# Self-driving disinfection sprayer

## Who needs it
Contractors who clean hospitals, schools and offices at night. They want a robot that drives through the rooms by itself and leaves a dry disinfectant mist, so that staff need not walk in it.

## Spraying
- Carry 16 L of diluted, water-based disinfectant.
- Spray at least 2 L/h in all directions, in drops under 10 microns, over a circle 5 m across.

## Driving
- 4 hours on a charge while driving and spraying 2 L/h, at an average draw of 175 W.
- At least 0.5 m/s on hard indoor floors, which may be damp.
- Climb a 1:12 ramp and cross 10 mm door thresholds with a full load.
- Find its own way, and stop before stairs.

## Size
- Turn on the spot within a 600 mm circle.
- At most 1,450 mm high and 60 kg empty.

## People
- A touch screen for a standing user, spoken prompts, and a status light that can be seen from all round.
- An emergency stop within reach from every side. It ends drive and mist, and the robot halts within 0.2 m on a level floor.
- Refilling, draining and daily cleaning without tools.
- Small spills and leaks must not wet the electrics.
- Fuses and battery terminals are reached without dismantling the robot.

## Charging dock (existing)
- Two contacts on the robot's rear centre line, 166 and 188 mm above the floor.
- 29.2 V, 7 A; the robot may arrive 20 mm off to either side.

## Business
- 800 robots a year.
- A mid-priced product: tooling must pay for itself, and looks count.

## Design

## Loads that size the robot

I plan for 50 kg empty and 66 kg full. On a 1:12 ramp the wheels must push 66 × 9.81 × 0.083 = 54 N, plus about 13 N of rolling drag: 67 N. Mist, drips and cleaning water come from above, so the wet parts need their own drained zone.

## Decisions

**1. A round base that steers by two wheels.** A square base 485 mm wide sweeps a 686 mm circle as it turns, which breaks the 600 mm limit. A round one sweeps little more than its diameter. The light ring is 485 mm across, and a castor that swings straight outward reaches 254 mm from the centre, so the turning circle is 508 mm.

**2. Battery low, liquid high.** A tank in the base would keep the weight down. But there are only 175 mm between the base plate and the plate above, so 16 L would take 914 cm², over half of the base plate's disc, where wheels and battery must go. The tank therefore stands on top and feeds by gravity, without a pump. The battery lies in the middle of the base.

**3. Motors inside the wheels.** A 120 mm gearmotor behind each wheel would reach into the battery's space. A direct-drive outer-rotor motor fits inside the 140 mm wheel.
- The ramp needs 67 × 0.07 / 2 = 2.3 N m per wheel; the motor gives 5 N m, 10 at peak.
- Its rated speed of 490 degrees/s gives 0.6 m/s.
- The C45 axle carries half the full robot, 324 N, 31 mm from the arm: about 36 MPa at its flats.

**4. Sprung drive wheels between four castors.** With rigid drive wheels, an uneven floor could lift one off. Each wheel rides on a milled aluminium trailing arm with about 12 mm of travel each way. The spring gives 64 N, which the lever turns into 97 N at the tyre; the weight of wheel and arm brings it to about 126 N. Two tyres then carry 252 N, and the ramp needs a grip of 67 / 252 = 0.27.

**5. Ultrasonic mist.** Drive, blower, electronics and losses take 79 W of the 175 W. That leaves 96 W for making mist, which I judge too little for a compressor and air nozzles. A six-disc atomiser makes 2.5 L/h from 120 W, so 2 L/h takes 96 W. A blower lifts the mist through a chimney in the tank and a 70 mm mast to four arms at 90 degrees. Condensate runs back down.

**6. A basin that fills itself and fails shut.** The discs need a steady depth of liquid. A float lever opens the tank's spring-shut valve when the level drops, and holds it near z 509 (an estimate). Should the valve stick, the heights work in this order:
- a switch reports high level at z 523;
- at 524 the liquid closes the tail of the tank's only air tube, and suction holds the rest back;
- the standpipe's brim is at 532, the basin's ledge at 544.

**7. A tray between wet and dry.** Under the fogger, a drip tray falls 1 degree to a hose that ends in a pan of about 0.5 L below the base. The fogger's sealed connector stands on a raised turret in that tray. Circuit boards must be coated, which the model doesn't call for yet.

**8. A scanner in a slot at shin height.** On the head, a lidar would look over chair legs and beds. In a 26 mm slot at z 284 it sees them. It stands 150 mm ahead of the centre, so the front posts leave it about 250 degrees of unbroken view. A depth camera looks forward through a dark window.

**9. Stopping before stairs.** Six sensors look at the floor 360 mm from the centre. Straight ahead, the edge shows 210 mm before the trailing front castors reach it. Braking acts 60 mm below the arm's pivot and eases the tyre's load: on a damp floor with a grip of 0.3, to 126 / (1 + 0.3 × 60 / 90) = 105 N. Two tyres and the rolling drag then brake with 76 N, and stopping takes 0.6² × 66 / (2 × 76) = 0.16 m, plus about 24 mm of delay. That leaves only 30 mm before a fall, so the control board, which still allows that speed in the model, must limit it to 0.5 m/s: 0.5² × 66 / (2 × 76) = 0.11 m, plus 20 mm, leaves 80 mm. Astern, speed is held to 0.15 m/s.

**10. A front column for screen and stop button.** It hugs the tank, so the tank still comes out to the rear. The button sits behind the head with its top near z 1,112. One contact drops the power relay, which feeds wheel driver and fogger; the other drops relays that short the motor phases, so the motors brake.

**11. Battery and dock.** The dock's 29.2 V suits eight lithium iron phosphate cells: 25.6 V × 28 Ah = 717 Wh, or 4.1 h at 175 W. The contacts are 64 mm long to allow for a sideways miss, and stand 3 mm proud to touch first. An ideal diode keeps them dead away from the dock.

## Making 800 a year

- **Frame:** laser-cut steel, 6 mm for the base plate and 2 mm for folded walls. It needs no press tools, and 2 mm takes clinch nuts.
- **Outer covers:** injection-moulded ABS with draft, bosses and 3 to 4 mm walls. Thermoforming would need the bosses added by hand.
- **Wet parts:** moulded PP, which withstands the liquid and can be hot-plate welded. Mast and arms are sawn PVC extrusions.
- **Windows and lights:** moulded PC.
- **Wheel drums, end plates, axles:** turned. The drum's two seats are cut in one chucking, as are the end plate's pilot and bearing seat, so that the rotor runs true.
- **Bought:** motor parts, bearings, castors, battery, driver, computers, sensors, atomiser, blower, valves, hoses.

## Cables and hoses

- Motor leads leave through the axle's 8 mm bore and loop freely to the frame.
- Two hollow posts carry the harness across the slot; a third takes the tray's hose.
- The fogger's lead has a service loop, so the fogger lifts out before it is unplugged.

## Assembly, from the floor up

1. Build the wheel motors; fit arms, wheels and springs to the base plate.
2. Add cliff sensors, battery, walls and wall-mounted electronics.
3. Fit slot plate, posts and deck; slide in the electronics shelf from the front and raise the lidar into it.
4. Fit side shells, charge panel, front shell, skirt and castors.
5. Add light ring, spine, speakers and drip tray, then rear shell and pan.
6. Lower the body shell, close the column, fit the fogger, lock on the tank, and push on mast and spray head.

**Service:** four screws free the rear shell, in front of fuses and battery terminals. With skirt and front shell off, the lidar drops out. With the side shells off too, the shelf's four screws can be reached, and it slides forward. The tank unlocks with a 5 degree turn.

## Check against the brief

- **16 L:** met; it fills the tank to about z 766, below the air tube's top at 826.
- **2 L/h:** not shown at the arms. The atomiser is rated at 2.5 L/h, but the planned 96 W make just 2, and some of that condenses and runs back. The loss has to be measured, and making it up takes more power. **Drop size and 5 m circle:** to be tested.
- **175 W and 4 h:** missed once the brakes below are in; without them met on paper, 4.1 h with a new battery, but only if no mist is lost. There is no reserve for ageing. A larger battery must cover that, the brakes' coils and making up the lost mist; its size has to be worked out, and so has its room, since walls, shelf and the lidar's way out hem in the present one. It adds weight. The coils and the make-up for lost mist come on top of the 175 W, which is all spent: may the draw rise?
- **0.5 m/s:** met, at the limit still to be set for stairs. **1:12 ramp:** met while the grip exceeds 0.27.
- **10 mm threshold:** missed from a standstill on a damp floor. With both drive wheels against the edge, they need a grip of √(70² − 60²) / 60 = 0.6. Crossing with a run-up is to be tested. Wheels large enough don't fit; may 120 mm wedges be laid at such doors, as a 1:12 ramp?
- **Finding its way; stairs:** sensors provided; navigation and the small stopping margin of 80 mm are to be tested.
- **Turning circle, height, mass:** met, at 508 mm, 1,298 mm and an estimated 50 kg. That leaves 10 kg for the brakes, bumper and larger battery, whose mass has to be added up.
- **Screen, prompts, status light:** met, by a 7 inch screen centred near z 1,028, two speakers and a light ring all round.
- **Emergency stop:** reach and cut-off met; the halt is to be tested. On a damp floor it takes at least 0.11 m, and shorted motors brake less as they slow, hence the brakes below.
- **Daily care without tools:** met; tank, mast and arms come off by hand, and the basin has a drain tap.
- **Spills:** met on paper up to the pan's 0.5 L. With the filler plug out, suction can't back up a stuck valve, so the feed needs a second shut-off for refilling; its room has to be worked out.
- **Fuses and terminals:** met, four screws.
- **Dock:** met, at both heights (166 and 188 mm) and 20 mm to either side, since the contacts reach 32 mm.
- **800 a year:** the processes suit it. **Mid price:** not costed, nor is it known whether the tooling pays for itself; both have to be worked out before moulds are ordered. The tall body shell's mould is the largest risk.

Two dangers remain. There is no friction brake, so an unpowered robot creeps down a ramp. Each drive wheel needs one that springs shut without power, of at least 105 × 0.3 × 0.07 = 2.2 N m (the ramp takes 1.9); its room has to be worked out. There is no contact bumper either, so collision safety rests on the sensors. A soft one round the skirt must trip the stop circuit; its depth, and a speed near people to match, have to be worked out within the 600 mm circle, and at the rear the contacts must still touch the dock first.

To the buyer: the model that follows has none of these changes yet. The brakes, bumper, larger battery, second shut-off, speed limit and coated circuit boards all hold up its release; the wedges and the higher draw need only your answer.

design.py (build123d, millimetres) builds the pieces and their assembly, and ends with product, the parts list, where each made piece names the folder of its shop programs. Its other words: bodies: what moves as one, the first standing still; joins: how the copies of a body hold; joints: a tree, each at 0 in the pose drawn; stops: copies that meet at the end of a range; followers: pushed along until they touch; rolls: how it runs on the floor; springs: their two ends; cables: drawn only; order: each copy with the way it comes from, and how far; show: about six seconds of the product at work; along: threaded on before the wire is fixed; carries: the load of its use; yearly: how many are made in a year; spec: the ratings, loads, sizes and flows of such a product; drives: what moves each axis; tools: tool points with their payload. Part 1 of 4:

FILE: design.py
"""Spray disinfection robot: a differential-drive base under an ultrasonic fogger.

The front is -y and the robot's left is +x. Angles round the body count from the front toward +x.
"""

import math
from functools import cache, partial
from itertools import accumulate

from build123d import *


SIDES = (1, -1)
SEAM = 0.3  # gap between neighbouring covers
DRAFT = 0.6  # degrees, on the deep walls of mouldings
TAPER = math.tan(math.radians(DRAFT))
CLEAR = {3: 3.4, 4: 4.5, 5: 5.5, 6: 6.6}  # ISO 273 clearance holes
PILOT, BACK_HOLE, BOSS_D = 2.8, 4.2, 8  # for 3.5 thread-forming screws
PITCH = {3: 0.5, 4: 0.7, 5: 0.8, 6: 1.0, 8: 1.25}  # ISO 261 coarse threads
CLINCH = {3: 4.2, 4: 5.4, 5: 6.4, 6: 8.7}  # holes for self-clinching nuts and standoffs

# Running gear
WHEEL_D, WHEEL_W, TYRE_EDGE, TRACK = 140, 45, 7, 384
AXLE_Z = WHEEL_D / 2
CASTOR_D, CASTOR_W, CASTOR_H, CASTOR_TRAIL = 75, 25, 100, 25
CASTOR_PLATE, CASTOR_HOLES, CASTOR_T = 60, 48, 2
CASTORS = [(s * 94, y) for y in (-167, 167) for s in SIDES]
ARM_X, ARM_W, ARM_LOW, ARM_TOP, ARM_END = 144, 34.5, 56, 76, 60
PIVOT_Y, PIVOT_Z, PIVOT_D, PIVOT_R = -90, 60, 14, 12
PIVOT_BORE, PIVOT_PLAY = 8.1, 0.03  # for the M8 screw through cheeks and sleeve, and what the sleeve lacks of the bushes' bore
BRACKET_T, BRACKET_IN, BRACKET_LOW, BRACKET_Y = 3, 37, 49, (-110, -38)
BRACKET_BOLTS, BRACKET_DOWELS = (-85, -68), (-96, -45)  # the front screw holds the bracket while the bridge is fitted
DOWEL, DOWEL_SEAT, DOWEL_HOLE = (5, 8), 4.98, 5.2  # reamed in the base plate, cut in the bracket
SWING, OVERTRAVEL = 7.4, 5.5  # degrees each way, 12 mm at the wheel, and how much further a knock may squeeze the buffer
STOP_PIN_Y, STOP_PIN_D, STOP_PIN_L, STOP_PIN_HOLE, STOP_SLOT = -64, 6, 45, 5.98, 8
BUFFER_Y, BUFFER = -47, (20, 15, 6, 18)  # diameter, height, thread and length of its stud; it meets the bracket at 6.8 degrees
SPRING_Y, SPRING_D, SPRING_WIRE, SPRING_FITTED, SPRING_FREE, SPRING_COILS = 45, 26, 2.2, 65, 95, 8  # 126 N at each tyre leaves half the dry weight on the castors
SEAT_T, SEAT_H = 3, 10
BRIDGE_Z = ARM_TOP + 2 * SEAT_T + SPRING_FITTED
BRIDGE_Y, BRIDGE_BOLT = (-78, -50, 84, 116), 103  # foot, riser, riser, foot
CAP_T, CAP_SCREWS = 5, [(x, y) for x in (-10, 10) for y in (-14, 14)]

# Hub motor, along its axis from the middle of the tyre, outward positive
DRUM_D, DRUM_BORE, DRUM_Z, DRUM_WALL = 120, 106, (-18, 20.5), 4
WHEEL_CAP_D = 90
STACK, STATOR_D, MAGNET_BORE, STATOR_SEAT = 22, 94, 95, 18
END_PLATE_T, END_PCD, END_SCREWS = 4, 113, 6
INNER_BEARING, INNER_Z = (15, 35, 11, 21.4), -20  # 6202: bore, outside, width, inner ring
OUTER_BEARING, OUTER_Z = (12, 28, 8, 17.1), 9.5  # 6001
AXLE_FLATS, AXLE_BORE, AXLE_COLLAR, LEAD_Z = 13, 8, 20, -4.5
AXLE_END = ARM_X - ARM_W / 2 - TRACK / 2

# Frame, but for the slot
BASE_R, BASE_T = 232, 6
FLOOR_Z = CASTOR_H + BASE_T
SLOT_Z, SLOT_H, PLATE_T, DECK_T, SLOT_R, DECK_PLATE_R = 284, 26, 3, 4, 240, 241
FRAME_TOP = SLOT_Z - PLATE_T
DECK_Z = SLOT_Z + SLOT_H + DECK_T
RIM_BREAK = 0.5  # chamfer on the edges that a hand meets in the lidar's slot
SHEET = 2
WALL_X, WALL_L, WALL_FOOT, WALL_FLANGE = 100, 250, 124, 60
WALL_SCREW_X, WALL_SCREWS = 114, (-110, 10, 110)
MOTOR_LEAD_Y, WALL_PORT_Z, WALL_SLOT_Y, WALL_SLOT, PORT_HOLE, LEAD_HOLE = -55, 256, 34, (76, 20), 16, 10
SHELF_Z, SHELF_Y, SHELF_SCREW_Z, SHELF_SCREWS = 238, (-222, -185, 125), 225, (-105, -25)
SHELF_STUD_Y, SHELF_STUD = 112, (4, 8)  # the shelf's far end slides on to a stud in each wall
REAR_WALL_Y, REAR_WALL_W, REAR_WALL_LIP, REAR_WINDOW = 222, (44, 88, 148), 24, (72, 108)  # its widths at the top, the foot and the middle
REAR_WALL_FEET, REAR_WALL_TOP = [(s * 34, 207) for s in SIDES], (0, 208)
POSTS, POST_D = [(s * 80, y) for y in (-80, 75) for s in SIDES], 20
SPOUT_AT, TRAY_HOSE, HOSE_HOLE, HOSE_END = (0, 160), (12, 16), 22, CASTOR_H - 8  # the drip tray empties into a pan under the base
PAN, PAN_Y, PAN_TAB, PAN_TAB_T = (60, 205, 50), 77, (20, 12), 2.5  # 0.5 L; width of its tabs, and how far their screws stand off its ends
DUCTS, DUCT_D, DUCT_BORE, DUCT_SPIGOT, DUCT_REACH = [(122, 100), (-122, 100), SPOUT_AT], 32, 24, 28, DECK_T + 6  # the spigots stand proud of the deck
RIM_R, SEAM_ANGLE = 222, 55
SEAMS = (SEAM_ANGLE, 180 - SEAM_ANGLE, SEAM_ANGLE - 180, -SEAM_ANGLE)  # a pillar stands behind each
PILLAR = (12, FRAME_TOP - FLOOR_Z, 5, 7.5, 4)  # diameter, length, thread and length of the stud below, thread of the hole above
BATTERY, BATTERY_Y, STRAP_W, STRAP_FOOT, STRAP_WING, PAD_T = (170, 220, 115), 8, 50, 24, (100, 40), 4

# Base covers
SKIRT_R, SKIRT_Z, DIP_Z, DIP_Y = 240, (75, 124), 103, (50, 118)
COVER = 3  # wall of the smaller mouldings
CORNER, ROOT = COVER / 2, 0.8  # radii where two walls of a moulding meet, and at the root of a boss, lip or pocket
SHELL_R, SHELL_Z, ARCH_W, ARCH_Z = 239.2, (CASTOR_H + 0.5, FRAME_TOP - SEAM), 24, 250
SKIRT_LUGS = (0, 46, 134, 180, -134, -46)
END_LUGS, SIDE_LUGS, LUG = (-40, -10, 10, 40), (-27, 27), (7.5, 13)  # angles from the middle of each cover
WINDOW_TOP, WINDOW_APEX, WINDOW_HALF, WINDOW_RADII = 274, 211, 69, (7, 46)
PANEL, PANEL_Z, PANEL_R = (84, 122), 196, 242  # charge panel
PANEL_FLANGE, PANEL_SCREWS, LID_SCREWS = (116, 128), (100, 50), (132, 96)  # the rear shell is a lid round the panel, and carries no wire
CONTACT, CONTACT_ROWS, CONTACT_PITCH, CONTACT_STUD = (64, 12, 3), (-30, -8), 44, (4, 16)
COLLAR_SLEEVE = (4.3, 7, 10, 1.5)  # bore, outside, collar and its height: an M4 clamps it, and not the plastic round it
RING_LUG, SPRING_WASHER = (8, 1.6, 18, 4.2, 2.6, 7), (4.6, 7.6, 0.9)  # palm, its thickness, length, barrel, its bore and length; DIN 127
POCKET, POCKET_Y, SWITCH_X, SOCKET_X = (70, 38, 12), 29, -15, 19  # sunk, so that the contacts meet the dock first
SWITCH_AT, SOCKET_AT = ((x, POCKET_Y, -POCKET[2]) for x in (SWITCH_X, SOCKET_X))
REAR_EYES, EYE_D, EYE_L = [(-18, -47), (18, -47)], 12, 30  # sonar and dock receiver

# Upper body
RING_R, RING_IN, RING_FLOOR, RING_LIP, BODY_Z = 242.5, 221, DECK_Z + 4, DECK_Z + 20, 340
RING_SCREW_R, RING_SCREWS = 232, range(30, 360, 60)
BODY_WALL, WELL_R, DECK_EDGE = 4, 188, 160
SKIN = ((241.5, BODY_Z), (240.5, 409), (230, 680), (192, 1120))  # radius and height of the outer skin: a cone, then an arc
FLANK_Y = -250
FLANK = (  # half width and height of the column's flank and the deck, at FLANK_Y and on the axis
    ((0, 1116), (0, 1104)), ((40, 1116), (8, 1104)), ((80, 1116), (16, 1104)), ((115, 1115), (23, 1103)), ((144, 1109), (29, 1099)), ((165, 1093), (35, 1087)),
    ((163, 1069), (38, 1066)), ((148, 1028), (46, 1028)), ((137, 988), (52, 988)), ((120, 950), (54, 950)),
    ((96, 890), (54, 890)), ((82, 840), (54, 840)), ((75, 790), (54, 790)), ((74, 735), (54, 735)),
    ((77, 685), (54, 685)), ((87, 627), (55, 627)), ((103, 576), (57, 576)), ((124, 529), (61, 529)),
    ((144, 497), (70, 492)), ((163, 471), (92, 462)), ((182, 451), (125, 447)), ((203, 438), (160, 443)),
    ((225, 428), (190, 440)), ((251, 415), (212, 433)), ((280, 398), (246, 415)))
HEAD_BLEND, COLUMN_BLEND, DECK_BLEND = 2, 3.2, 6  # radii of the edge between skin and flank
NICHE = ((188.5, 400), (187, 700), (179, 925), (120, 985))  # hollow for the tank in the column's back
NAPE, NAPE_Z, BACK_LOW = -146, 973, 428  # the head's flat back and the cover's lower edge
SCREEN, SCREEN_CORNER, SCREEN_TILT, SCREEN_FOOT, BEZEL = (206, 116), 7, 20, (-176, 973), 3
LCD, LCD_BOX, LCD_HOLES = (165, 100), (124, 56, 8), (150, 84)  # 7 inch module, 154 x 86 active
GLASS_T, SCREEN_FOAM, SCREEN_SET = 1.1, 1, 0.7  # the gasket under the glass, free and squeezed
STRIP_W, STRIP_Z = 15, (527, 853)
GRILLE_ANGLE, GRILLE_Z, GRILLE_ROWS, GRILLE_PITCH, GRILLE_HOLE = 45, 388, (5, 7, 9, 7, 5), (5.6, 7.8), 3
DECK_SCREW_R, DECK_SCREWS, DECK_STANDOFF = 206, (71, 145, -145, -71), 80
STOP_Y, STOP_Z, STOP_HOLE = -75, 1073, 22.3  # 22 mm push button behind the head, where a hand reaches it from all sides
POD, POD_Y, POD_DRAFT = (54, 62), (-140, -49), 1  # its width and height, its root and its end
SPINE_Y, SPINE_W, SPINE_TOP, SPINE_FOOT = -192.5, 100, 850, 46
SPINE_SCREWS = [(x, y) for x in (-32, 32) for y in (-174, -158)]
COLUMN_SCREWS = [(s * 35, SPINE_Y - SHEET, z) for z in (490, 660, 825) for s in SIDES]
HEAD_SCREWS = [(s * 55, -117.5, 1093) for s in SIDES]
SPEAKER_R, SPEAKER_CUT, SPEAKER_PITCH, SPEAKER_MAGNET = 218, 48, 42, (28, 19)

# Fogger
HOUSING_R, HOUSING_Z, HOUSING_FLARE, MOUTH_R = 184, (400, 576), 1.7, 140
TUB_R, TUB_FLAT, TUB_Z, LEDGE_Z = 114, 91, 443, 544
TRAY_R, TRAY_Z, TRAY_TOP, TRAY_FALL, TRAY_LEG = 196, DECK_Z + 40, DECK_Z + 64, 1, (10.5, 13.6)  # wider than the body's well
SPOUT, TURRET_AT, TURRET_R, CONNECTOR_D = (9, 12.8, 20), (45, 130), 20, 20  # the spout's bore, outside and length
FOG_POST_R, FOG_POSTS, FOG_POST_D, FOG_WELL_D = 160, (35, 145, -145, -35), 20, 16  # outside the tank's gasket
FOG_POST_L, FOG_POST_THREADS = LEDGE_Z - COVER - DECK_Z, (8, 6)  # below and above
SLEEVE = (6.2, 8.4, 13, 1.5)  # bore, outside, collar and its height: it takes a housing screw's preload off the plastic
ATOMISER, ATOMISER_PADS, LEAD_OUT, GASKET_D, GASKET_T, GASKET_SET = (150, 90, 30), (120, 60), (16, 14), 28, 2, 1.7
BLOWER_X, BLOWER_PORT, BLOWER_EARS, PORT_LIP = 112, (22, 32), 62, 6
LEVEL_AT, LEVEL_STEMS = [(10, 70), (48, 72)], (66, 90)  # each trips 10 under its top; the high one below the riser's tail, so that a stuck tank valve is reported
OVERFLOW_AT, OVERFLOW_D, OVERFLOW_Z = (-95, 0), 18, (TUB_Z - 15, LEDGE_Z - 12)
DRAIN_ANGLE, DRAIN_Z, DRAIN_HOSE, DRAIN_BEND, G14 = -160, TUB_Z - 28, (8, 12), 30, 13.2  # the drain falls all the way; G1/4 bulkhead threads
SUMP_R, SUMP_D, SUMP_DEPTH = 85, 28, 9  # it sinks the outlet's mouth to the basin's floor
TROUGH_W, TROUGH_Z, TROUGH_FALL = 52, DRAIN_Z - 14, 3  # the drain valve's recess in the rear deck
# The tank is airtight and breathes through a riser whose tail ends under the standpipe's brim: should its valve stick, the rising level shuts the air off.
RISER_AT, RISER, RISER_Z, RISER_BOSS = (-50, 69), (8, 1), (556, 826), 8
TAIL, TAIL_Z = (7, 10), (OVERFLOW_Z[1] - 8, RISER_Z[0] + 12)
FLOAT_ARM, FLOAT_D, FLOAT_BELOW, FLOAT_DROP, SEAT_ARM = 64, 50, 30, 12, 14  # the lever rocks FLOAT_DROP each way from level
LEVER_H, LEVER_W, LEVER_PLATE, PADDLE, FLOAT_PIN, FLOAT_PIN_HOLE, PERCH_W = 8, 10, 2.5, (14, 18), 3, 3.1, 14
FEED_AT, FEED_THREAD, FEED_BOSS, ORIFICE, FEED_TRAVEL = (70, -76), 16, 7, 3, 2.5
GASKET_R, FOOT_Z, BEAD = (142, 148.5), 554, 2  # the tank's seat, the ring that it stands on when lifted off, and its welding beads
STUD_R, STUDS, STUD_D, STUD_WASHER, LOCK_TURN = 160, (0, 90, 170, -90), 8, (4.3, 12, 1), 5  # a bayonet that fits one way only
TANK_R, TANK_Z, TANK_EDGE = 173, (577.5, 837), 8
FILLER_Y, FILLER_R, NECK_R, NECK_LOW = 105, 36, 28, 811
MAST_D, MAST_WALL, MAST_SOCKET = 70, 2.5, 40
COLLAR_R, COLLAR_H, NOTCHES, NOTCH, MAST_SEAL_SET = 45, 16, 8, (20, 8), 7
HUB_R, HUB_Z, HUB_WALL, HUB_RING_T, HUB_GRIP = 43, (1258, 1294), 3.5, 4, 6
NOZZLE, NOZZLE_WALL, NOZZLE_RISE, NOZZLE_REACH, NOZZLE_Z = (26, 14), 1.5, 6, (37, 190), 1275.5
SOCKET, SOCKET_REACH = (30, 18), (36, 51)

# Electrics: place, body and screw pattern of each unit
LIDAR_Y, LIDAR_D, LIDAR_HOLES = -150, 76, (40, 40)
CARRIER, CARRIER_HOLES = (112, 56), (98, 0)  # the lidar stands on this under the shelf, and drops out with it
CAMERA_Y, CAMERA, CAMERA_HOLES = -208, (80, 22, 25), (50, 0)
DRIVER_AT, DRIVER, DRIVER_HOLES = (0, -48), (130, 90, 31), (80, 104)
RELAY_AT, RELAY, RELAY_HOLES = (42, 167), (30, 30, 32), (0, 44)
BRAKES_AT, BRAKE, BRAKE_HOLES = [(s * 72, -115) for s in SIDES], (36, 38, 38), (0, 50)
# The cliff sensors look out under the skirt at the floor 360 from the middle: ahead of every wheel by more than the way that it takes to stop.
CLIFF_FRONT, CLIFF_R, CLIFF_HEADINGS, CLIFF_DIP = (34, -197), 197, (18, 48, 132), 28
CLIFF, CLIFF_HOLES, CLIFF_DOWN, CLIFF_PORT = (26, 12, 12), (18, 0), 11, (78, 128)
CLIFF_FOOT, CLIFF_FOOT_HOLES, CLIFF_LEG = (46, 15.5), [(s * 18, 9.5) for s in SIDES], 19
FUSES_AT, FUSES, FUSES_HOLES = (102, 167), (64, 38, 28), (0, 52)  # behind the rear shell
GUARD_AT, GUARD, GUARD_HOLES = (-48, 167), (50, 38, 22), (0, 52)
COMPUTER_AT, COMPUTER, COMPUTER_HOLES = (42, 200), (110, 76, 35), (124, 20)
SUPPLY_AT, SUPPLY, SUPPLY_HOLES = (-95, 170), (44, 56, 22), (0, 70)
BOOSTER_AT, BOOSTER, BOOSTER_HOLES = (17, 68), (74, 74, 32), (0, 88)
PCB, PCB_LIFT = 1.6, 8
CONTROL_AT, CONTROL, CONTROL_HOLES = (58, 208), (130, 80), (120, 70)
CONTROL_PLUGS = {name: (-45.5 + 13 * k, 22) for k, name in enumerate(("can", "computer", "relay", "power", "fogger", "strip", "ring", "stop"))}
EDGE_PLUGS = {"brake": (-59, 12), "cliff": (58, -12), "rear": (58, 12)}
HOOD, HOOD_Y, HOOD_STANDOFF = (142, 110), 9, 25  # the control board's cover, which takes in the wall's cable way
HOOD_NOTCHES = [((42, 64), (28, 20)), ((71, 0), (20, 40))]  # middle and size: under the cable post, and toward the rear
FOG_BOARD_AT, FOG_BOARD, FOG_HOLES = (-57, 72), (70, 90), (60, 80)
FOG_PLUGS = {"power": (-23, 18), "booster": (-23, -16), "link": (24, 8), "blower": (-12, 36), "low": (0, 36), "high": (12, 36)}
LIGHT_BOARD, LIGHT_HOLES, LIGHT_DEPTH, LIGHT_PLUG = (26, 350), (-169, 169), 16, (0, -156)

UP = (Align.CENTER, Align.CENTER, Align.MIN)
DOWN = (Align.CENTER, Align.CENTER, Align.MAX)


def rim(radius, angle, z=0):
    """The point at that radius and angle round the body."""
    return (radius * math.sin(math.radians(angle)), -radius * math.cos(math.radians(angle)), z)


def facing(angle, radius, z):
    """An upright plane that looks outward; its y is up."""
    return Plane(rim(radius, angle, z), x_dir=rim(1, angle + 90), z_dir=rim(1, angle))


def grid(pitch, centre=(0, 0)):
    """The two or four points of a screw pattern."""
    return sorted({(centre[0] + i * pitch[0] / 2, centre[1] + k * pitch[1] / 2) for i in SIDES for k in SIDES})


def turned(*points):
    """A solid of revolution about z, from (radius, z) corners."""
    with BuildPart() as part:
        with BuildSketch(Plane.XZ):
            Polygon(*points, align=None)
        revolve(axis=Axis.Z)
    return part.part


def ring(bore, outside, low, high):
    return turned((bore / 2, low), (outside / 2, low), (outside / 2, high), (bore / 2, high))


def radial_slots(radius, angles):
    """Slots for M4 screws, which let a large moulding shrink and grow about its middle."""
    with BuildSketch() as slots:
        with Locations(*[Location(rim(radius, a), a - 90) for a in angles]):
            SlotCenterToCenter(2, CLEAR[4] + 0.3)
    return slots.sketch


def peg(d, height):
    """A drafted boss or core pin that is d across at z = 0 and thickens over that height, up or down."""
    return turned((0, 0), (d / 2, 0), (d / 2 + abs(height) * TAPER, height), (0, height))


def at_height(part, z):
    """The part's edges that lie at that z."""
    return part.edges().filter_by(Plane.XY).filter_by_position(Axis.Z, z - 0.01, z + 0.01)


def radius_at(edge):
    """How far the middle of an edge lies from the body's axis."""
    return math.hypot((edge @ 0.5).X, (edge @ 0.5).Y)


def creases(part, solid):
    """The part's edges that run along the faces of that solid."""
    faces = solid.shell()
    return part.edges().filter_by(lambda e: all(faces.distance_to(e @ k) < 0.01 for k in (0.3, 0.7)))


def folded(thickness, *points):
    """The section of sheet along a centre line, bent with an inside radius of one thickness."""
    with BuildSketch() as section:
        with BuildLine():
            FilletPolyline(*points, radius=1.5 * thickness)
        trace(line_width=thickness)
    return section.sketch


SCREEN_PLANE = Plane((0, *SCREEN_FOOT), x_dir=(1, 0, 0), z_dir=(0, -math.cos(math.radians(SCREEN_TILT)), math.sin(math.radians(SCREEN_TILT))))
SCREEN_PLANE = SCREEN_PLANE.shift_origin(SCREEN_PLANE.from_local_coords((0, SCREEN[1] / 2)))
STRIP_PLANE = Plane((0, -229, sum(STRIP_Z) / 2), x_dir=(1, 0, 0), z_dir=(0, -math.cos(math.radians(3)), math.sin(math.radians(3))))
WINDOW_PLANE = facing(0, SHELL_R, 0)
PANEL_PLANE = facing(180, PANEL_R, PANEL_Z)
CONTROL_PLANE = facing(90, WALL_X, 0).shift_origin((WALL_X, *CONTROL_AT))
FOG_PLANE = Plane((*FOG_BOARD_AT, SHELF_Z), x_dir=(-1, 0, 0))
STOP_PLANE = Plane(Location((0, STOP_Y, STOP_Z), (-POD_DRAFT, 0, 0)))
SUPPLY_PLANE = facing(-90, WALL_X, 0).shift_origin((-WALL_X, *SUPPLY_AT))
COMPUTER_PLANE = facing(-90, WALL_X, 0).shift_origin((-WALL_X, *COMPUTER_AT))
STRAP_Y = [BATTERY_Y + s * (BATTERY[1] + SHEET + 1) / 2 for s in (-1, 1)]
STRAP_SCREWS = [(x, y + s * (STRAP_FOOT - 9)) for x in (-14, 14) for y, s in zip(STRAP_Y, (-1, 1))]
SPEAKER_FEET = [(x, -18) for x in (-16, 16)]  # along the bracket, and inward from its face


# ---------------------------------------------------------------- base covers

@cache
def base_wall(inset):
    """The base shells' outer face, or a face that far inside it."""
    radius = lambda z: SHELL_R - inset + (z - DIP_Z) * 0.009
    return turned((0, 60), (radius(60), 60), (radius(315), 315), (0, 315))


@cache
def above_skirt(lift):
    """All that lies above the skirt's top edge, which dips over the wheels."""
    high, low, (near, far) = SKIRT_Z[1] + lift, DIP_Z + lift, DIP_Y
    with BuildPart() as space:
        with BuildSketch(Plane.YZ):
            with BuildLine():
                Line((-near, low), (near, low))
                for s in SIDES:
                    Bezier((s * near, low), (s * (near + far) / 2, low), (s * (near + far) / 2, high), (s * far, high))
                Polyline((far, high), (300, high), (300, 320), (-300, 320), (-300, high), (-far, high))
            make_face()
        extrude(amount=300, both=True)
    return space.part


def lug(angle, z, outer):
    """A tab from the skirt's flange to its screw."""
    with BuildPart() as tab:
        with BuildSketch(Plane.XY.offset(z).rotated((0, 0, angle - 90))):
            with Locations((RIM_R, 0)):
                Circle(7)
                Rectangle(outer - RIM_R, 14, align=(Align.MIN, Align.CENTER))
        extrude(amount=COVER)
    return tab.part


def make_skirt():
    low, mid, high = SKIRT_Z[0], CASTOR_H - COVER, SKIRT_Z[1] + 1
    with BuildPart() as skirt:
        add(turned((SKIRT_R - 0.25, low + 1), (SKIRT_R, mid), (SKIRT_R - 0.3, high), (SKIRT_R - COVER + 0.3, high), (SKIRT_R - COVER, CASTOR_H),
                   (BASE_R - 1, CASTOR_H), (BASE_R - 1, mid), (SKIRT_R - COVER, mid), (SKIRT_R - COVER + 0.25, low), (SKIRT_R - 1.2, low)))
        add(above_skirt(0), mode=Mode.SUBTRACT)
        add([lug(a, mid, BASE_R + 1) for a in SKIRT_LUGS])
        extrude(radial_slots(RIM_R, SKIRT_LUGS), amount=high, mode=Mode.SUBTRACT)
    return skirt.part


def base_room(inset):
    """The base shells down to that depth of wall: they step in behind the skirt."""
    return (base_wall(inset) & above_skirt(SEAM + inset)) + base_wall(COVER + inset - 0.2)


def sector(angle, half_angle):
    """What one of the base's covers takes: the sector about that angle, less the seams."""
    with BuildPart() as wedge:
        with BuildSketch(Plane.XY.offset(SHELL_Z[0])):
            with Locations(rim(SEAM / math.sin(math.radians(half_angle)), angle)):
                Polygon((0, 0), *[rim(500, angle + k * half_angle)[:2] for k in (-1, 0, 1)], align=None)
        extrude(amount=SHELL_Z[1] - SHELL_Z[0])
    return wedge.part


def arch(grow, low):
    with BuildSketch() as outline:
        with Locations((0, ARCH_Z - ARCH_W / 2)):
            Circle(ARCH_W / 2 + grow)
            Rectangle(ARCH_W + 2 * grow, ARCH_Z - ARCH_W / 2 - low, align=(Align.CENTER, Align.MAX))
    return outline.sketch


def window_outline(grow):
    with BuildSketch() as outline:
        Polygon((-WINDOW_HALF, WINDOW_TOP), (0, WINDOW_APEX), (WINDOW_HALF, WINDOW_TOP), align=None)
        fillet(outline.vertices().group_by(Axis.Y)[-1], WINDOW_RADII[0])
        fillet(outline.vertices().group_by(Axis.Y)[0], WINDOW_RADII[1])
        if grow:
            offset(amount=grow)
    return outline.sketch


def shell_lugs(angle):
    return SIDE_LUGS if angle else END_LUGS


SHELL_SCREWS = [angle + a for angle in (0, 90, 270) for a in shell_lugs(angle)]


def shell_lug(angle, lug_angle):
    """A block for one screw, drawn the way its cover looks; the skirt hides its root."""
    seat = facing(angle, 0, 0).location
    with BuildPart() as block:
        for reach in (-4, 30):
            with BuildSketch(Pos(rim(RIM_R, angle + lug_angle, FLOOR_Z)) * seat * Pos(0, 0, reach)):
                Rectangle(LUG[0] + 2 * reach * TAPER, LUG[1] + reach * TAPER, align=(Align.CENTER, Align.MIN))
        loft()
        add(base_wall(COVER + 1), mode=Mode.INTERSECT)
    return block.part


def lug_cores(angle):
    """The pilot hole in each lug of a cover, and the slot between it and the wall."""
    cores, low, top = [], FLOOR_Z - 35, FLOOR_Z + LUG[1] + 1
    for a in shell_lugs(angle):
        x, y, _ = rim(RIM_R, a)
        to_wall = math.sqrt(BASE_R ** 2 - x ** 2) + y
        with BuildPart() as core:
            with BuildSketch(Plane.XY.offset(low)):
                with Locations((x, y - (to_wall + 3.2) / 2)):
                    SlotOverall(to_wall - 2.4, 4.2, rotation=90)
            extrude(amount=top - low, taper=DRAFT)
            with Locations((x, y, top)):
                add(peg(PILOT - 0.2, low - top))
        cores += [Rot(0, 0, angle) * solid for solid in core.solids()]
    return cores


def base_cover(angle, outside, inside):
    """The part of a wall that looks toward that angle. Its top rim clears the pillars."""
    half = 90 - SEAM_ANGLE if angle % 180 else SEAM_ANGLE
    top, inner = SHELL_Z[1], RIM_R + PILLAR[0] / 2 + SEAM
    with BuildPart() as cover:
        add(outside)
        add(inside, mode=Mode.SUBTRACT)
        add(turned((inner, top - 2.3), (SHELL_R, top - 2.5), (SHELL_R, top), (inner, top - 0.2)))
        add(sector(angle, half), mode=Mode.INTERSECT)
        for s in SIDES:
            extrude(facing(angle + s * half, SHELL_R, 0) * arch(SEAM, 90), amount=10, both=True, mode=Mode.SUBTRACT)
    return cover.part


def base_shell(angle):
    """A cover that stands behind the skirt, on lugs."""
    with BuildPart() as shell:
        add(base_cover(angle, base_room(0), base_room(COVER)))
        add([shell_lug(angle, a) for a in shell_lugs(angle)])
        add(lug_cores(angle), mode=Mode.SUBTRACT)
        if angle == 0:
            extrude(WINDOW_PLANE * window_outline(SEAM), amount=15, both=True, mode=Mode.SUBTRACT)
    return shell.part


def make_front_shell():
    return base_shell(0)


def make_side_shell():
    return base_shell(90)


PANEL_DEPTH = PANEL_R - REAR_WALL_Y
REAR_WALL_PLANE = PANEL_PLANE.offset(-PANEL_DEPTH)
LID_SEATS = [REAR_WALL_PLANE.location * Pos(p) for p in grid(LID_SCREWS)]


def make_rear_shell():  # it ends above the skirt, and four screws free the fuses and the battery's terminals
    with BuildPart() as wells:
        with Locations(*LID_SEATS):
            add(peg(14, PANEL_DEPTH))
        add(base_wall(COVER / 2), mode=Mode.INTERSECT)
    with BuildPart() as shell:
        add(base_cover(180, base_wall(0) & above_skirt(SEAM), base_wall(COVER)))
        add(wells.part)
        with Locations(*[seat * Pos(0, 0, COVER) for seat in LID_SEATS]):
            add(peg(9, PANEL_DEPTH), mode=Mode.SUBTRACT)
            Cylinder(CLEAR[4] / 2, 10, mode=Mode.SUBTRACT)
        with BuildSketch(PANEL_PLANE):
            RectangleRounded(PANEL[0] + 2 * SEAM, PANEL[1] + 2 * SEAM, 8 + SEAM)
        extrude(amount=-PANEL_DEPTH, mode=Mode.SUBTRACT)
    return shell.part


def inlay(surface, plane, wall, face, flange, hollow):
    """A pane that lies flush in a shell's opening and is bonded by a flange behind it, in the coordinates of that plane."""
    depth = lambda inset: plane.location.inverse() * surface(inset)
    prism = lambda outline: extrude(Pos(0, 0, 2) * outline, amount=-20, taper=-DRAFT, mode=Mode.PRIVATE)
    return (prism(face) & depth(0)) + (prism(flange) & depth(wall + 0.05)) - depth(wall + 2) - (prism(hollow) & depth(2))


def make_sensor_window():
    return inlay(base_wall, WINDOW_PLANE, COVER, window_outline(0), window_outline(3.5), window_outline(-2))


def make_seam_strip():
    return inlay(base_wall, facing(0, SHELL_R, 0), COVER, arch(-SEAM, SKIRT_Z[1] + SEAM), arch(6, SKIRT_Z[1] + 5), arch(-2.3, SKIRT_Z[1] + 2.3))


def pocket_outline(grow, z):
    with BuildSketch(Plane.XY.offset(z)) as outline:
        with Locations((0, POCKET_Y)):
            RectangleRounded(POCKET[0] + 2 * grow, POCKET[1] + 2 * grow, 6 + grow)
    return outline.sketch


CONTACT_STUDS = [p for y in CONTACT_ROWS for p in grid((CONTACT_PITCH, 0), (0, y))]


def make_charge_panel():
    with BuildPart() as panel:
        with BuildSketch(Plane.XY.offset(-PANEL_DEPTH)):
            RectangleRounded(*PANEL_FLANGE, 10)
            with Locations(*grid(PANEL_SCREWS)):
                Circle(CLEAR[4] / 2, mode=Mode.SUBTRACT)
        extrude(amount=COVER)
        with BuildSketch(Plane.XY.offset(-PANEL_DEPTH)):
            RectangleRounded(*PANEL, 8)
        extrude(amount=PANEL_DEPTH, taper=1)
        fillet(panel.edges(Select.NEW), CORNER)
        with BuildSketch(Plane.XY.offset(-PANEL_DEPTH)):
            RectangleRounded(PANEL[0] - 5, PANEL[1] - 5, 5.5)
        extrude(amount=PANEL_DEPTH - COVER, taper=1, mode=Mode.SUBTRACT)
        extrude(pocket_outline(2.5, -COVER / 2), amount=-POCKET[2] - COVER / 2, taper=1)
        fillet(at_height(panel, -COVER), ROOT)
        fillet(at_height(panel, -POCKET[2] - COVER), CORNER + 2.5)
        extrude(pocket_outline(0, 0), amount=-POCKET[2], taper=1, mode=Mode.SUBTRACT)
        fillet(at_height(panel, -POCKET[2]), CORNER)
        with Locations(*CONTACT_STUDS):
            Hole(COLLAR_SLEEVE[1] / 2 + 0.25, COVER)
        with Locations(SWITCH_AT):
            Hole(STOP_HOLE / 2, COVER)
        with Locations(SOCKET_AT):
            Hole(8.15, COVER)  # GX16 socket
        with Locations(*REAR_EYES):
            Hole(EYE_D / 2 + 0.15, COVER)
    return panel.part


def make_dock_contact():
    with BuildPart() as contact:
        with BuildSketch():
            SlotOverall(*CONTACT[:2])
        extrude(amount=CONTACT[2])
        with Locations(*grid((CONTACT_PITCH, 0))):
            Hole(CONTACT_STUD[0] / 2)
    return contact.part


HOOD_H = PCB_LIFT + PCB + HOOD_STANDOFF


def hood_room(inset):
    with BuildPart() as room:
        with BuildSketch():
            with Locations((0, HOOD_Y)):
                RectangleRounded(HOOD[0] - 2 * inset, HOOD[1] - 2 * inset, 6 - inset)
        extrude(amount=HOOD_H + SHEET - inset, taper=1)
        fillet(room.edges().group_by(Axis.Z)[-1], 3 - inset)
    return room.part


def hood_notches():
    with BuildPart() as notches:
        for middle, size in HOOD_NOTCHES:
            with BuildSketch():
                with Locations(middle):
                    Rectangle(*size)
            extrude(amount=HOOD_H - 2, taper=3)
    return notches.part


def make_board_cover():  # it keeps the tyre's spray off the control board
    with BuildPart() as cover:
        add(hood_room(0))
        add(hood_room(SHEET), mode=Mode.SUBTRACT)
        split(bisect_by=Plane.XY.offset(SEAM))
        add(hood_notches(), mode=Mode.SUBTRACT)
        with Locations(*[(*p, HOOD_H + SHEET) for p in grid(CONTROL_HOLES)]):
            Hole(CLEAR[3] / 2, SHEET)
    return cover.part


PAN_STUD_AT, PAN_SCREW_AT = ((0, PAN_Y + s * (PAN[1] / 2 + PAN_TAB[1])) for s in (-1, 1))


def pan_room(inset):
    with BuildPart() as room:
        with BuildSketch(Plane.XY.offset(CASTOR_H)):
            with Locations((0, PAN_Y)):
                RectangleRounded(PAN[0] - 2 * inset, PAN[1] - 2 * inset, 8 - inset)
        extrude(amount=inset - PAN[2], taper=1)
        fillet(room.edges().group_by(Axis.Z)[0], 5 - inset)
    return room.part


def make_catch_pan():  # its fork slides over a stud, and a thumb screw holds the near end
    with BuildPart() as pan:
        add(pan_room(0))
        with BuildSketch(Plane.XY.offset(CASTOR_H)):
            with Locations((0, PAN_Y)):
                RectangleRounded(PAN_TAB[0], PAN_SCREW_AT[1] - PAN_STUD_AT[1] + 16, 4)
            with Locations(PAN_SCREW_AT):
                Circle(CLEAR[4] / 2, mode=Mode.SUBTRACT)
            with Locations((0, PAN_STUD_AT[1] - 4)):
                SlotCenterToCenter(12, COLLAR_SLEEVE[1] + 0.4, rotation=90, mode=Mode.SUBTRACT)
        extrude(amount=-PAN_TAB_T)
        add(pan_room(SHEET), mode=Mode.SUBTRACT)
    return pan.part


# ---------------------------------------------------------------- upper body

def make_light_ring():
    top, floor = BODY_Z - SEAM, RING_FLOOR
    with BuildPart() as channel:
        add(turned((RING_IN, DECK_Z), (RING_R - 0.4, DECK_Z), (RING_R, top), (RING_R - 3.2, top), (RING_R - 3.6, floor),
                   (RING_IN + COVER, floor), (RING_IN + COVER - 0.2, RING_LIP), (RING_IN - 0.25, RING_LIP)))
        fillet(at_height(channel, floor).filter_by(GeomType.CIRCLE), CORNER)
        fillet(at_height(channel, DECK_Z).filter_by(GeomType.CIRCLE).sort_by(SortBy.RADIUS)[0], CORNER + COVER)
        extrude(radial_slots(RING_SCREW_R, RING_SCREWS), amount=floor + 1, mode=Mode.SUBTRACT)
    return channel.part


@cache
def skin(inset):
    """The outer skin with the chin and the screen's face cut from it, or all of them that far inside."""
    arc = [(r - inset, z) for r, z in SKIN]
    if inset:
        arc[0] = (arc[0][0] + 0.15, BODY_Z - 10)
    face = SCREEN_PLANE.offset(-inset)
    low, high = (face.from_local_coords((0, y)) for y in (-SCREEN[1] / 2 - BEZEL - 0.5 - inset * 0.22, 150))
    with BuildPart() as body:
        with BuildSketch(Plane.XZ):
            with BuildLine():
                ThreePointArc(*arc[1:])
                Polyline(arc[3], (0, arc[3][1]), (0, arc[0][1]), *arc[:2])
            make_face()
        revolve(axis=Axis.Z)
        with BuildSketch(Plane.YZ):
            Polygon((low.Y, low.Z), (high.Y, high.Z), (-300, high.Z), (-300, low.Z - 50), (low.Y - 63, low.Z - 50), align=None)
        extrude(amount=250, both=True, mode=Mode.SUBTRACT)
    return body.part


@cache
def flank(inset):
    """What the S-shaped flanks, the head's top and the deck enclose: lofted in front of the axis, revolved behind it."""
    steps = [0, *accumulate(math.dist(a[0], b[0]) + math.dist(a[1], b[1]) for a, b in zip(FLANK, FLANK[1:]))]
    sections = []
    for k, y in enumerate((FLANK_Y, 0)):
        row = [Vector(r[k][0], y, r[k][1]) for r in FLANK]
        ways = [Vector(1, 0, 0), *((b - a).normalized() for a, b in zip(row, row[2:])), (row[-1] - row[-2]).normalized()]
        curve = Edge.make_spline([p + Vector(w.Z, 0, -w.X) * inset for p, w in zip(row, ways)], parameters=steps)
        end = curve @ 1
        sections.append(Wire([curve, *Wire.make_polygon([end, (end.X, y, DECK_Z), (0, y, DECK_Z), curve @ 0], close=False).edges()]))
    half = Solid.make_loft(sections, ruled=True)
    return half + half.mirror(Plane.YZ) + Solid.revolve(Face(sections[1]), 180, Axis.Z)


def blend(edges, radius, steps=90):
    """A cutter that rounds those edges between skin and flank, and runs out at both ends; the radius goes by the height."""
    normal = lambda solid, p: min(solid.faces(), key=lambda f: f.distance_to(p)).normal_at(p)
    path, sections = Wire(edges), []
    for k in range(steps + 1):
        p = path @ (0.002 + 0.996 * k / steps)
        a, b, r = normal(skin(0), p), normal(flank(0), p), radius(p.Z)
        out = (a + b).normalized()
        centre = p - out * (r / out.dot(a) - (1.5 if k in (0, steps) else 0))
        start, end = centre + a * (r + 0.25), centre + b * (r + 0.25)
        sections.append(Wire([Edge.make_three_point_arc(start, centre + out * r, end), Edge.make_line(end, p + out * 3), Edge.make_line(p + out * 3, start)]))
    return Solid.make_loft(sections)


@cache
def body_outside():
    body = skin(0) & flank(0)
    crease = body.edges().filter_by(lambda e: e.length > 10 and all(side.shell().distance_to(e @ 0.5) < 0.01 for side in (skin(0), flank(0))))
    body -= blend(crease.filter_by(lambda e: (e @ 0.5).Z < NAPE_Z), lambda z: max(COLUMN_BLEND, min(DECK_BLEND, COLUMN_BLEND + (500 - z) / 25)))
    return body - blend(crease.filter_by(lambda e: (e @ 0.5).Z > NAPE_Z), lambda z: HEAD_BLEND)


def column_gap(grow):
    """The strip of the deck that the column's back cover takes."""
    with BuildPart() as gap:
        with Locations((0, -90, BODY_Z + 50)):
            Box(2 * (DECK_EDGE + grow), 360, 800, align=UP)
    return gap.part


def strip_outline(grow, longer=0):
    with BuildSketch() as outline:
        SlotOverall(STRIP_Z[1] - STRIP_Z[0] + 2 * grow + longer, STRIP_W + 2 * grow, rotation=90)
    return outline.sketch


def screen_prism(size, corner, near, far):
    """An outline on the screen's face, drawn out along y as the mould opens."""
    with BuildPart() as prism:
        with BuildSketch(SCREEN_PLANE):
            RectangleRounded(*size, corner)
        extrude(amount=far - near, dir=(0, -1, 0))
    return Pos(0, -near, 0) * prism.part


def grille_holes():
    """Each hole of the two speaker grilles, as a plane on the skin."""
    return [facing(s * GRILLE_ANGLE, SKIN[0][0], GRILLE_Z).location * Pos((k - (n - 1) / 2) * GRILLE_PITCH[0], (2 - row) * GRILLE_PITCH[1])
            for s in SIDES for row, n in enumerate(GRILLE_ROWS) for k in range(n)]


def trough(grow):
    """The recess for the drain valve, whose floor falls outward, or all within that much of it"""
    floor = Location(rim(WELL_R, DRAIN_ANGLE, TROUGH_Z), DRAIN_ANGLE) * Rot(TROUGH_FALL, 0, 0) * Pos(0, -35, -grow)
    with BuildPart() as room:
        with BuildSketch(floor):
            Rectangle(TROUGH_W + 2 * grow, 110)
        extrude(amount=60, taper=-TROUGH_FALL - 1)
        fillet(room.edges().sort_by(SortBy.LENGTH)[-4:].sort_by(Axis.Z)[:2], BODY_WALL + grow)
    return room.part


@cache
def body_moulding():
    """The body shell as it leaves the mould, before its grilles are drilled."""
    rear = lambda p: Location(p, (-90, 0, 0))
    with BuildPart() as bosses:
        with Locations(*map(rear, COLUMN_SCREWS + HEAD_SCREWS)):
            add(peg(BOSS_D, -50))
        add(skin(BODY_WALL / 2), mode=Mode.INTERSECT)
    with BuildPart() as wells:
        with Locations(*[rim(DECK_SCREW_R, a, DECK_Z + DECK_STANDOFF) for a in DECK_SCREWS]):
            add(peg(14, 60))
        add(flank(BODY_WALL / 2), mode=Mode.INTERSECT)
    with BuildPart() as lip:  # what runs down the well drips from this into the tray
        add(turned((WELL_R + 1.2, BACK_LOW), (WELL_R + 3, BACK_LOW), (WELL_R + 3.6, BACK_LOW + 50), (WELL_R + 0.6, BACK_LOW + 50)))
        with BuildSketch(Plane.XY.offset(BACK_LOW)):
            Rectangle(2 * DECK_EDGE + 6, 2 * RING_R, align=(Align.CENTER, Align.MAX))
        extrude(amount=50, taper=2, mode=Mode.SUBTRACT)
        add(flank(BODY_WALL / 2), mode=Mode.INTERSECT)
    with BuildPart() as room:  # rounded under the deck and behind the chin
        add(skin(BODY_WALL))
        add(flank(BODY_WALL) + column_gap(0), mode=Mode.INTERSECT)
        fillet(room.edges(Select.NEW).filter_by(lambda e: (e @ 0.5).Z < BACK_LOW + 50 and radius_at(e) > RING_IN), BODY_WALL / 2)
        fillet(room.edges().filter_by(GeomType.BSPLINE).filter_by_position(Axis.Z, NAPE_Z - 50, NAPE_Z), BODY_WALL / 2)
    with BuildPart() as shell:
        add(body_outside())
        add(room.part, mode=Mode.SUBTRACT)
        add(trough(COVER) & skin(BODY_WALL / 2) & flank(BODY_WALL / 2))
        with Locations((0, 0, TROUGH_Z - 2 * COVER)):
            add(peg(2 * WELL_R - 0.5, 125), mode=Mode.SUBTRACT)
        add([bosses.part, wells.part, lip.part])
        roots = shell.edges(Select.NEW).filter_by(lambda e: e.is_closed or e.length > 50 and radius_at(e) > WELL_R + 2)
        fillet(roots + creases(shell, trough(COVER)).filter_by(lambda e: radius_at(e) > WELL_R + 5 and e.geom_type != GeomType.LINE), ROOT)
        add(trough(0), mode=Mode.SUBTRACT)
        add(screen_prism((SCREEN[0] + 2 * BEZEL, SCREEN[1] + 2 * BEZEL), SCREEN_CORNER + BEZEL, -2.5, 2)
            - screen_prism((SCREEN[0] + 1, SCREEN[1] + 2), SCREEN_CORNER + 0.5, -3, 3))
        add(screen_prism((LCD[0] + 2, LCD[1] + 5), 4, -8, 5), mode=Mode.SUBTRACT)
        extrude(STRIP_PLANE.offset(12) * strip_outline(SEAM, 1), amount=25, dir=(0, 1, 0), mode=Mode.SUBTRACT)
        for screws, depth in ((COLUMN_SCREWS, 16), (HEAD_SCREWS, 11.5)):
            with Locations(*[rear(p) * Pos(0, 0, -depth) for p in screws]):
                add(peg(PILOT - 0.2, depth), mode=Mode.SUBTRACT)
        with Locations(*[rim(DECK_SCREW_R, a, DECK_Z + DECK_STANDOFF + COVER) for a in DECK_SCREWS]):
            add(peg(9, 60), mode=Mode.SUBTRACT)
            Cylinder(CLEAR[4] / 2, 10, mode=Mode.SUBTRACT)
    return shell.part


def make_body_shell():
    with BuildPart() as shell:
        add(body_moulding())
        with Locations(*grille_holes()):
            Cylinder(GRILLE_HOLE / 2, 20, mode=Mode.SUBTRACT)
    return shell.part


@cache
def column_room(inset):
    """The column behind its skin, down to that depth of the back cover's wall."""
    tilt = math.tan(math.radians(17))
    with BuildPart() as room:
        add(flank(inset))
        with BuildSketch(Plane.XZ):
            with BuildLine():
                points = [(r + inset, z + (inset / 2 if z > 900 else 0)) for r, z in NICHE]
                ThreePointArc(*points[:3])
                Polyline(points[2], points[3], (0, points[3][1]), (0, points[0][1]), points[0])
            make_face()
        revolve(axis=Axis.Z, mode=Mode.SUBTRACT)
        with BuildSketch(Plane.YZ):
            Polygon((NAPE - inset - 60 * tilt, NAPE_Z - 60), (-60, NAPE_Z - 120), (-60, BACK_LOW + 6), (-270, BACK_LOW - 4), (-270, 300), (300, 300),
                    (300, NAPE_Z + 160), (NAPE - inset + 160 * tilt, NAPE_Z + 160), align=None)
        extrude(amount=300, both=True, mode=Mode.SUBTRACT)
    return room.part


def back_seats():
    """Where the screw heads bear in the column's back cover."""
    return [(x, SPINE_Y + 2.5, z) for x, _, z in COLUMN_SCREWS] + [(x, y + 2.5, z) for x, y, z in HEAD_SCREWS]


def pod(inset):
    """The stop button's pod on the head's back, or all that far inside it"""
    root, end = POD_Y
    top = STOP_Z + (STOP_Y - root) * math.tan(math.radians(POD_DRAFT))
    with BuildPart() as room:
        with BuildSketch(Plane((0, root, top - POD[1] / 2), x_dir=(1, 0, 0), z_dir=(0, 1, 0))):
            RectangleRounded(POD[0] - 2 * inset, POD[1] - 2 * inset, 8 - inset)
        extrude(amount=end - root - inset, taper=POD_DRAFT)
        fillet(room.edges().group_by(Axis.Y)[-1], 5 - inset)
    return room.part


@cache
def back_moulding():
    """The column's back cover as it leaves the mould, before the stop button's hole is drilled."""
    seats = [Location(p, (-90, 0, 0)) for p in back_seats()]
    with BuildPart() as bosses:
        with Locations(*seats):
            with Locations((0, 0, -2.5)):
                add(peg(12, 30))
        add(column_room(COVER / 2), mode=Mode.INTERSECT)
    with BuildPart() as room:  # rounded where the flanks meet the back
        add(column_room(COVER))
        fillet(creases(room, flank(COVER)).filter_by(lambda e: (e @ 0.5).Z > BACK_LOW + 50 and (e @ 0.5).Y > FLANK_Y + 1 and abs((e @ 0.5).X) > 1), CORNER)
    with BuildPart() as cover:
        add(column_room(0) & column_gap(-2 * SEAM) & skin(BODY_WALL + SEAM))
        add(Pos(0, 0, -0.2) * room.part, mode=Mode.SUBTRACT)
        add(bosses.part)
        fillet(cover.edges(Select.NEW).filter_by(lambda e: e.is_closed), ROOT)
        add(pod(0) - column_room(COVER / 2))
        fillet(cover.edges(Select.NEW), CORNER)
        add(pod(COVER), mode=Mode.SUBTRACT)
        with Locations(*seats):
            add(peg(7.5, 30), mode=Mode.SUBTRACT)
            Cylinder(BACK_HOLE / 2, 10, mode=Mode.SUBTRACT)
    return cover.part


def make_column_back():
    with BuildPart() as cover:
        add(back_moulding())
        with Locations(STOP_PLANE):
            Hole(STOP_HOLE / 2, 2 * COVER)
    return cover.part


def make_screen_gasket():
    with BuildPart() as gasket:
        with BuildSketch():
            RectangleRounded(SCREEN[0] - 2, SCREEN[1] - 2, SCREEN_CORNER - 1)
            RectangleRounded(LCD[0] + 4, LCD[1] + 7, 5, mode=Mode.SUBTRACT)
        extrude(amount=SCREEN_FOAM)
    return gasket.part


def make_strip_lens():
    with BuildPart() as bosses:
        with Locations(*[(0, y, -LIGHT_DEPTH) for y in LIGHT_HOLES]):
            add(peg(7, LIGHT_DEPTH))
        add(STRIP_PLANE.location.inverse() * skin(BODY_WALL + 1), mode=Mode.INTERSECT)
    with BuildPart() as lens:
        add(inlay(skin, STRIP_PLANE, BODY_WALL, strip_outline(0), strip_outline(5, 16), strip_outline(-2)))
        add(bosses.part)
        with Locations(*[(0, y, -LIGHT_DEPTH) for y in LIGHT_HOLES]):
            Cylinder(PILOT / 2, 8.5, align=UP, mode=Mode.SUBTRACT)
    return lens.part


# ---------------------------------------------------------------- fogger, tank and spray head

def tray_floor(y):
    """The underside of the drip tray, which falls toward its spout."""
    return TRAY_Z - y * math.tan(math.radians(TRAY_FALL))

def tray_room(inset):
    with BuildPart() as room:
        with BuildSketch(Plane.XY.offset(TRAY_TOP)):
            Circle(TRAY_R - inset)
            with Locations((0, SPINE_Y + SEAM + inset)):
                Rectangle(TRAY_R, 20, align=(Align.CENTER, Align.MAX), mode=Mode.SUBTRACT)
        extrude(amount=DECK_Z - TRAY_TOP, taper=1.5)
        split(bisect_by=Plane(Location((0, 0, TRAY_Z + inset), (-TRAY_FALL, 0, 0))))
    return room.part


SPOUT_END = tray_floor(SPOUT_AT[1]) - SPOUT[2]


def make_drip_tray():
    top, (bore, leg) = TRAY_TOP, TRAY_LEG
    with BuildPart() as tray:
        add(tray_room(0))
        add(tray_room(COVER), mode=Mode.SUBTRACT)
        for x, y, _ in [rim(FOG_POST_R, a) for a in FOG_POSTS]:  # hollow legs round the fogger's posts
            with Locations((x, y)):
                add(turned((0, DECK_Z), (leg - 0.5, DECK_Z), (leg, tray_floor(y) + COVER / 2), (leg - 0.4, top), (0, top)))
                add(turned((0, DECK_Z), (bore + 0.7, DECK_Z), (bore, top), (0, top)), mode=Mode.SUBTRACT)
        with Locations((*TURRET_AT, top)):  # it lifts the fogger's socket out of the wet
            add(peg(2 * TURRET_R, tray_floor(TURRET_AT[1]) + COVER / 2 - top))
            Hole(CONNECTOR_D / 2 + 0.15, COVER)
            with Locations((0, 0, -COVER)):
                add(peg(2 * (TURRET_R - COVER), DECK_Z - top), mode=Mode.SUBTRACT)
        with Locations((*SPOUT_AT, SPOUT_END)):
            add(peg(SPOUT[1] - 0.4, SPOUT[2] + COVER / 2))
            add(peg(SPOUT[0], SPOUT[2] + 2 * COVER), mode=Mode.SUBTRACT)
    return tray.part


def tub_room(grow):
    """The basin, which is flat on the blower's side, or all within that much of it."""
    with BuildPart() as room:
        with BuildSketch(Plane.XY.offset(TUB_Z - grow)) as plan:
            Circle(TUB_R + grow)
            with Locations((TUB_FLAT + grow, 0)):
                Rectangle(TUB_R, 2 * TUB_R, align=(Align.MIN, Align.CENTER), mode=Mode.SUBTRACT)
            fillet(plan.vertices(), 12 + grow)
        extrude(amount=LEDGE_Z - TUB_Z + grow, taper=-1.1)
        fillet(room.edges().group_by(Axis.Z)[0], COVER + grow)
    return room.part


def keyholes():
    """Each takes a stud's washer at its wide end, and holds it after a turn of the tank."""
    with BuildSketch(Plane.XY.offset(HOUSING_Z[1])) as slots:
        for a in STUDS:
            with Locations(Location(rim(STUD_R, a - LOCK_TURN / 2), a - LOCK_TURN / 2)):
                SlotCenterToCenter(STUD_R * math.radians(LOCK_TURN), STUD_D + 0.8)
            with Locations(rim(STUD_R, a - LOCK_TURN)):
                Circle(STUD_WASHER[1] / 2 + 1)
    return slots.sketch


HOUSING_SLOPE = HOUSING_FLARE / (HOUSING_Z[1] - HOUSING_Z[0])
DRAIN_AT = facing(DRAIN_ANGLE, HOUSING_R + (HOUSING_Z[1] - DRAIN_Z) * HOUSING_SLOPE, DRAIN_Z).location * Rot(-math.degrees(HOUSING_SLOPE), 0, 0)
SUMP_AT = rim(SUMP_R, DRAIN_ANGLE, TUB_Z - SUMP_DEPTH)
TANK_GAP = TANK_Z[0] - HOUSING_Z[1]


def housing_moulding():
    (low, top), w, (spigot, brim) = HOUSING_Z, COVER, OVERFLOW_Z
    with BuildPart() as housing:
        with BuildSketch(Plane.XZ) as section:
            Polygon((HOUSING_R + HOUSING_FLARE, low), (HOUSING_R, top), (MOUTH_R + 0.5, top), (MOUTH_R, LEDGE_Z), (0, LEDGE_Z), (0, LEDGE_Z - w),
                    (MOUTH_R + w, LEDGE_Z - w), (MOUTH_R + w + 0.5, top - w), (HOUSING_R - w, top - w), (HOUSING_R + HOUSING_FLARE - w, low), align=None)
            chamfer(section.vertices().sort_by_distance((MOUTH_R, top))[0], 1.2)  # leads the tank in
            fillet(section.vertices().filter_by(lambda v: v.Y > low and (v.X > MOUTH_R + w or 0 < v.X and v.Y <= LEDGE_Z)), w)
        revolve(axis=Axis.Z)
        add(tub_room(w))
        add(tub_room(0), mode=Mode.SUBTRACT)
        add(ring(2 * GASKET_R[1] + 1, 2 * GASKET_R[1] + 5, top, top + TANK_GAP))  # the tank stops on this rib, which keeps spills off the gasket
        extrude(keyholes(), amount=-w, mode=Mode.SUBTRACT)
        with Locations(*[rim(STUD_R, a - LOCK_TURN, top - w) for a in STUDS]):  # ramps that draw the tank down
            Cone(STUD_WASHER[1] / 2 + 3, STUD_WASHER[1] / 2 + 0.5, 0.8, align=UP, mode=Mode.SUBTRACT)
        for a in FOG_POSTS:  # a well for each screw, tied to the mouth
            with BuildSketch(Plane.XY.offset(LEDGE_Z)):
                with Locations(Location(rim(MOUTH_R + w / 2, a), a - 90)):
                    Rectangle(FOG_POST_R - MOUTH_R, SHEET, align=(Align.MIN, Align.CENTER))
            extrude(amount=top - w / 2 - LEDGE_Z, taper=-DRAFT)
            with Locations(rim(FOG_POST_R, a, LEDGE_Z - w)):
                add(peg(FOG_WELL_D + 2 * w - 1, top - LEDGE_Z + w / 2))
                Cylinder(SLEEVE[1] / 2 + 0.3, w, align=UP, mode=Mode.SUBTRACT)
                with Locations((0, 0, w)):
                    add(peg(FOG_WELL_D, top - LEDGE_Z), mode=Mode.SUBTRACT)
        with BuildSketch(Plane.XY.offset(TUB_Z)):  # the atomiser's pads, and a stop round its gasket
            Circle(GASKET_D / 2 + 3)
            Circle(GASKET_D / 2 + 1, mode=Mode.SUBTRACT)
            with Locations(*grid(ATOMISER_PADS)):
                SlotOverall(14, SHEET)
        extrude(amount=GASKET_SET)
        with Locations(*[(x, y, TUB_Z + 8) for x, y in grid((ATOMISER_PADS[0], ATOMISER[1] + 4.2))]):  # pegs that clock it
            add(peg(3.5, -8))
        with Locations(SUMP_AT):
            add(turned((0, -w), (SUMP_D / 2 + w - 0.2, -w), (SUMP_D / 2 + w, SUMP_DEPTH - w / 2), (0, SUMP_DEPTH - w / 2)))
            add(peg(SUMP_D, SUMP_DEPTH + w), mode=Mode.SUBTRACT)
            Hole(G14 / 2 + 0.15, w)
        for place, size in (((0, 0), LEAD_OUT[0]), *[(p, 10) for p in LEVEL_AT]):
            with Locations((*place, TUB_Z)):
                Hole(size / 2 + 0.15, 5)
        with Locations(OVERFLOW_AT):  # standpipe, whose brim is below the ledge
            r = OVERFLOW_D / 2
            add(turned((0, spigot), (r - 0.15, spigot), (r, TUB_Z - w / 2), (r - 1, brim), (0, brim)))
            add(turned((0, spigot), (r - 2.2, spigot), (r - 3.4, brim), (0, brim)), mode=Mode.SUBTRACT)
        with BuildSketch(Plane.XY.offset(LEDGE_Z)):  # a lip keeps condensate out of the blower
            with Locations((BLOWER_X, 0)):
                RectangleRounded(BLOWER_PORT[0] + 2 * SHEET + 0.5, BLOWER_PORT[1] + 2 * SHEET + 0.5, 3 + SHEET)
        extrude(amount=PORT_LIP, taper=1)
        with BuildSketch(Plane.XY.offset(LEDGE_Z - w)):
            with Locations((BLOWER_X, 0)):
                RectangleRounded(*BLOWER_PORT, 3)
        extrude(amount=w + PORT_LIP, taper=-1, mode=Mode.SUBTRACT)
        with Locations(*[(x, y, LEDGE_Z) for x, y in grid((0, BLOWER_EARS), (BLOWER_X, 0))]):
            Hole(CLEAR[4] / 2, w)
    return housing.part


def make_fogger_housing():
    with BuildPart() as housing:
        add(housing_moulding())
        with Locations(DRAIN_AT):
            Hole((G14 + 0.3) / 2, 2 * COVER)
    return housing.part


def baffle_plan(inset):
    with BuildSketch() as plan:
        with Locations((BLOWER_X / 2 + 9, 0)):
            RectangleRounded(BLOWER_X + 18 - 2 * inset, 44 - 2 * inset, 6 - inset)
        Circle(38 - inset)
    return plan.sketch


ROCK = math.radians(FLOAT_DROP)
PIVOT_RISE = COVER + (LEVER_H / 2 + PERCH_W / 2 * math.sin(ROCK)) / math.cos(ROCK)  # the lever stops on the edges of its perch
FLOAT_AT = (FEED_AT[0] - SEAT_ARM, FEED_AT[1], LEDGE_Z + PIVOT_RISE)
FLOAT = Location(FLOAT_AT, (0, -FLOAT_DROP, 0))  # dry, the float hangs, and the lever's tail holds the tank's valve open
FEED_OPEN = FLOAT_AT[2] + SEAT_ARM * math.tan(ROCK) + LEVER_H / 2 / math.cos(ROCK)  # the tip of the valve's stem
FEED_SHUT = FLOAT_AT[2] + LEVER_H / 2 + 1
FEED_Z = TANK_Z[0] - FEED_BOSS


def baffle_moulding():
    """A hood over the blower's port, a splash plate under the chimney, and a perch for the float lever that reaches the front ledge."""
    x, y, _ = FLOAT_AT
    with BuildPart() as baffle:
        extrude(baffle_plan(0), amount=20, taper=1.5)
        with BuildSketch():
            with Locations((BLOWER_X, 0)):
                SlotOverall(BLOWER_EARS + 14, 14, rotation=90)
        extrude(amount=SHEET)
        with Locations((x, 0)):
            Box(PERCH_W, TUB_R - 2, COVER, align=(Align.CENTER, Align.MAX, Align.MIN))
        with BuildSketch(Plane.XY.offset(COVER)):
            with Locations(*grid((0, LEVER_W + 3.3), (x, y))):
                Rectangle(10, 2.9)
        extrude(amount=PIVOT_RISE - COVER + 4.5, taper=1)
        extrude(baffle_plan(SHEET), amount=20 - SHEET, taper=1.5, mode=Mode.SUBTRACT)
        with Locations(*grid((0, BLOWER_EARS), (BLOWER_X, 0))):
            Hole(CLEAR[4] / 2, 5)
    return baffle.part


def make_baffle():
    with BuildPart() as baffle:
        add(baffle_moulding())
        with Locations(Location((*FLOAT_AT[:2], PIVOT_RISE), (90, 0, 0))):
            Cylinder(FLOAT_PIN_HOLE / 2, 30, mode=Mode.SUBTRACT)
    return baffle.part
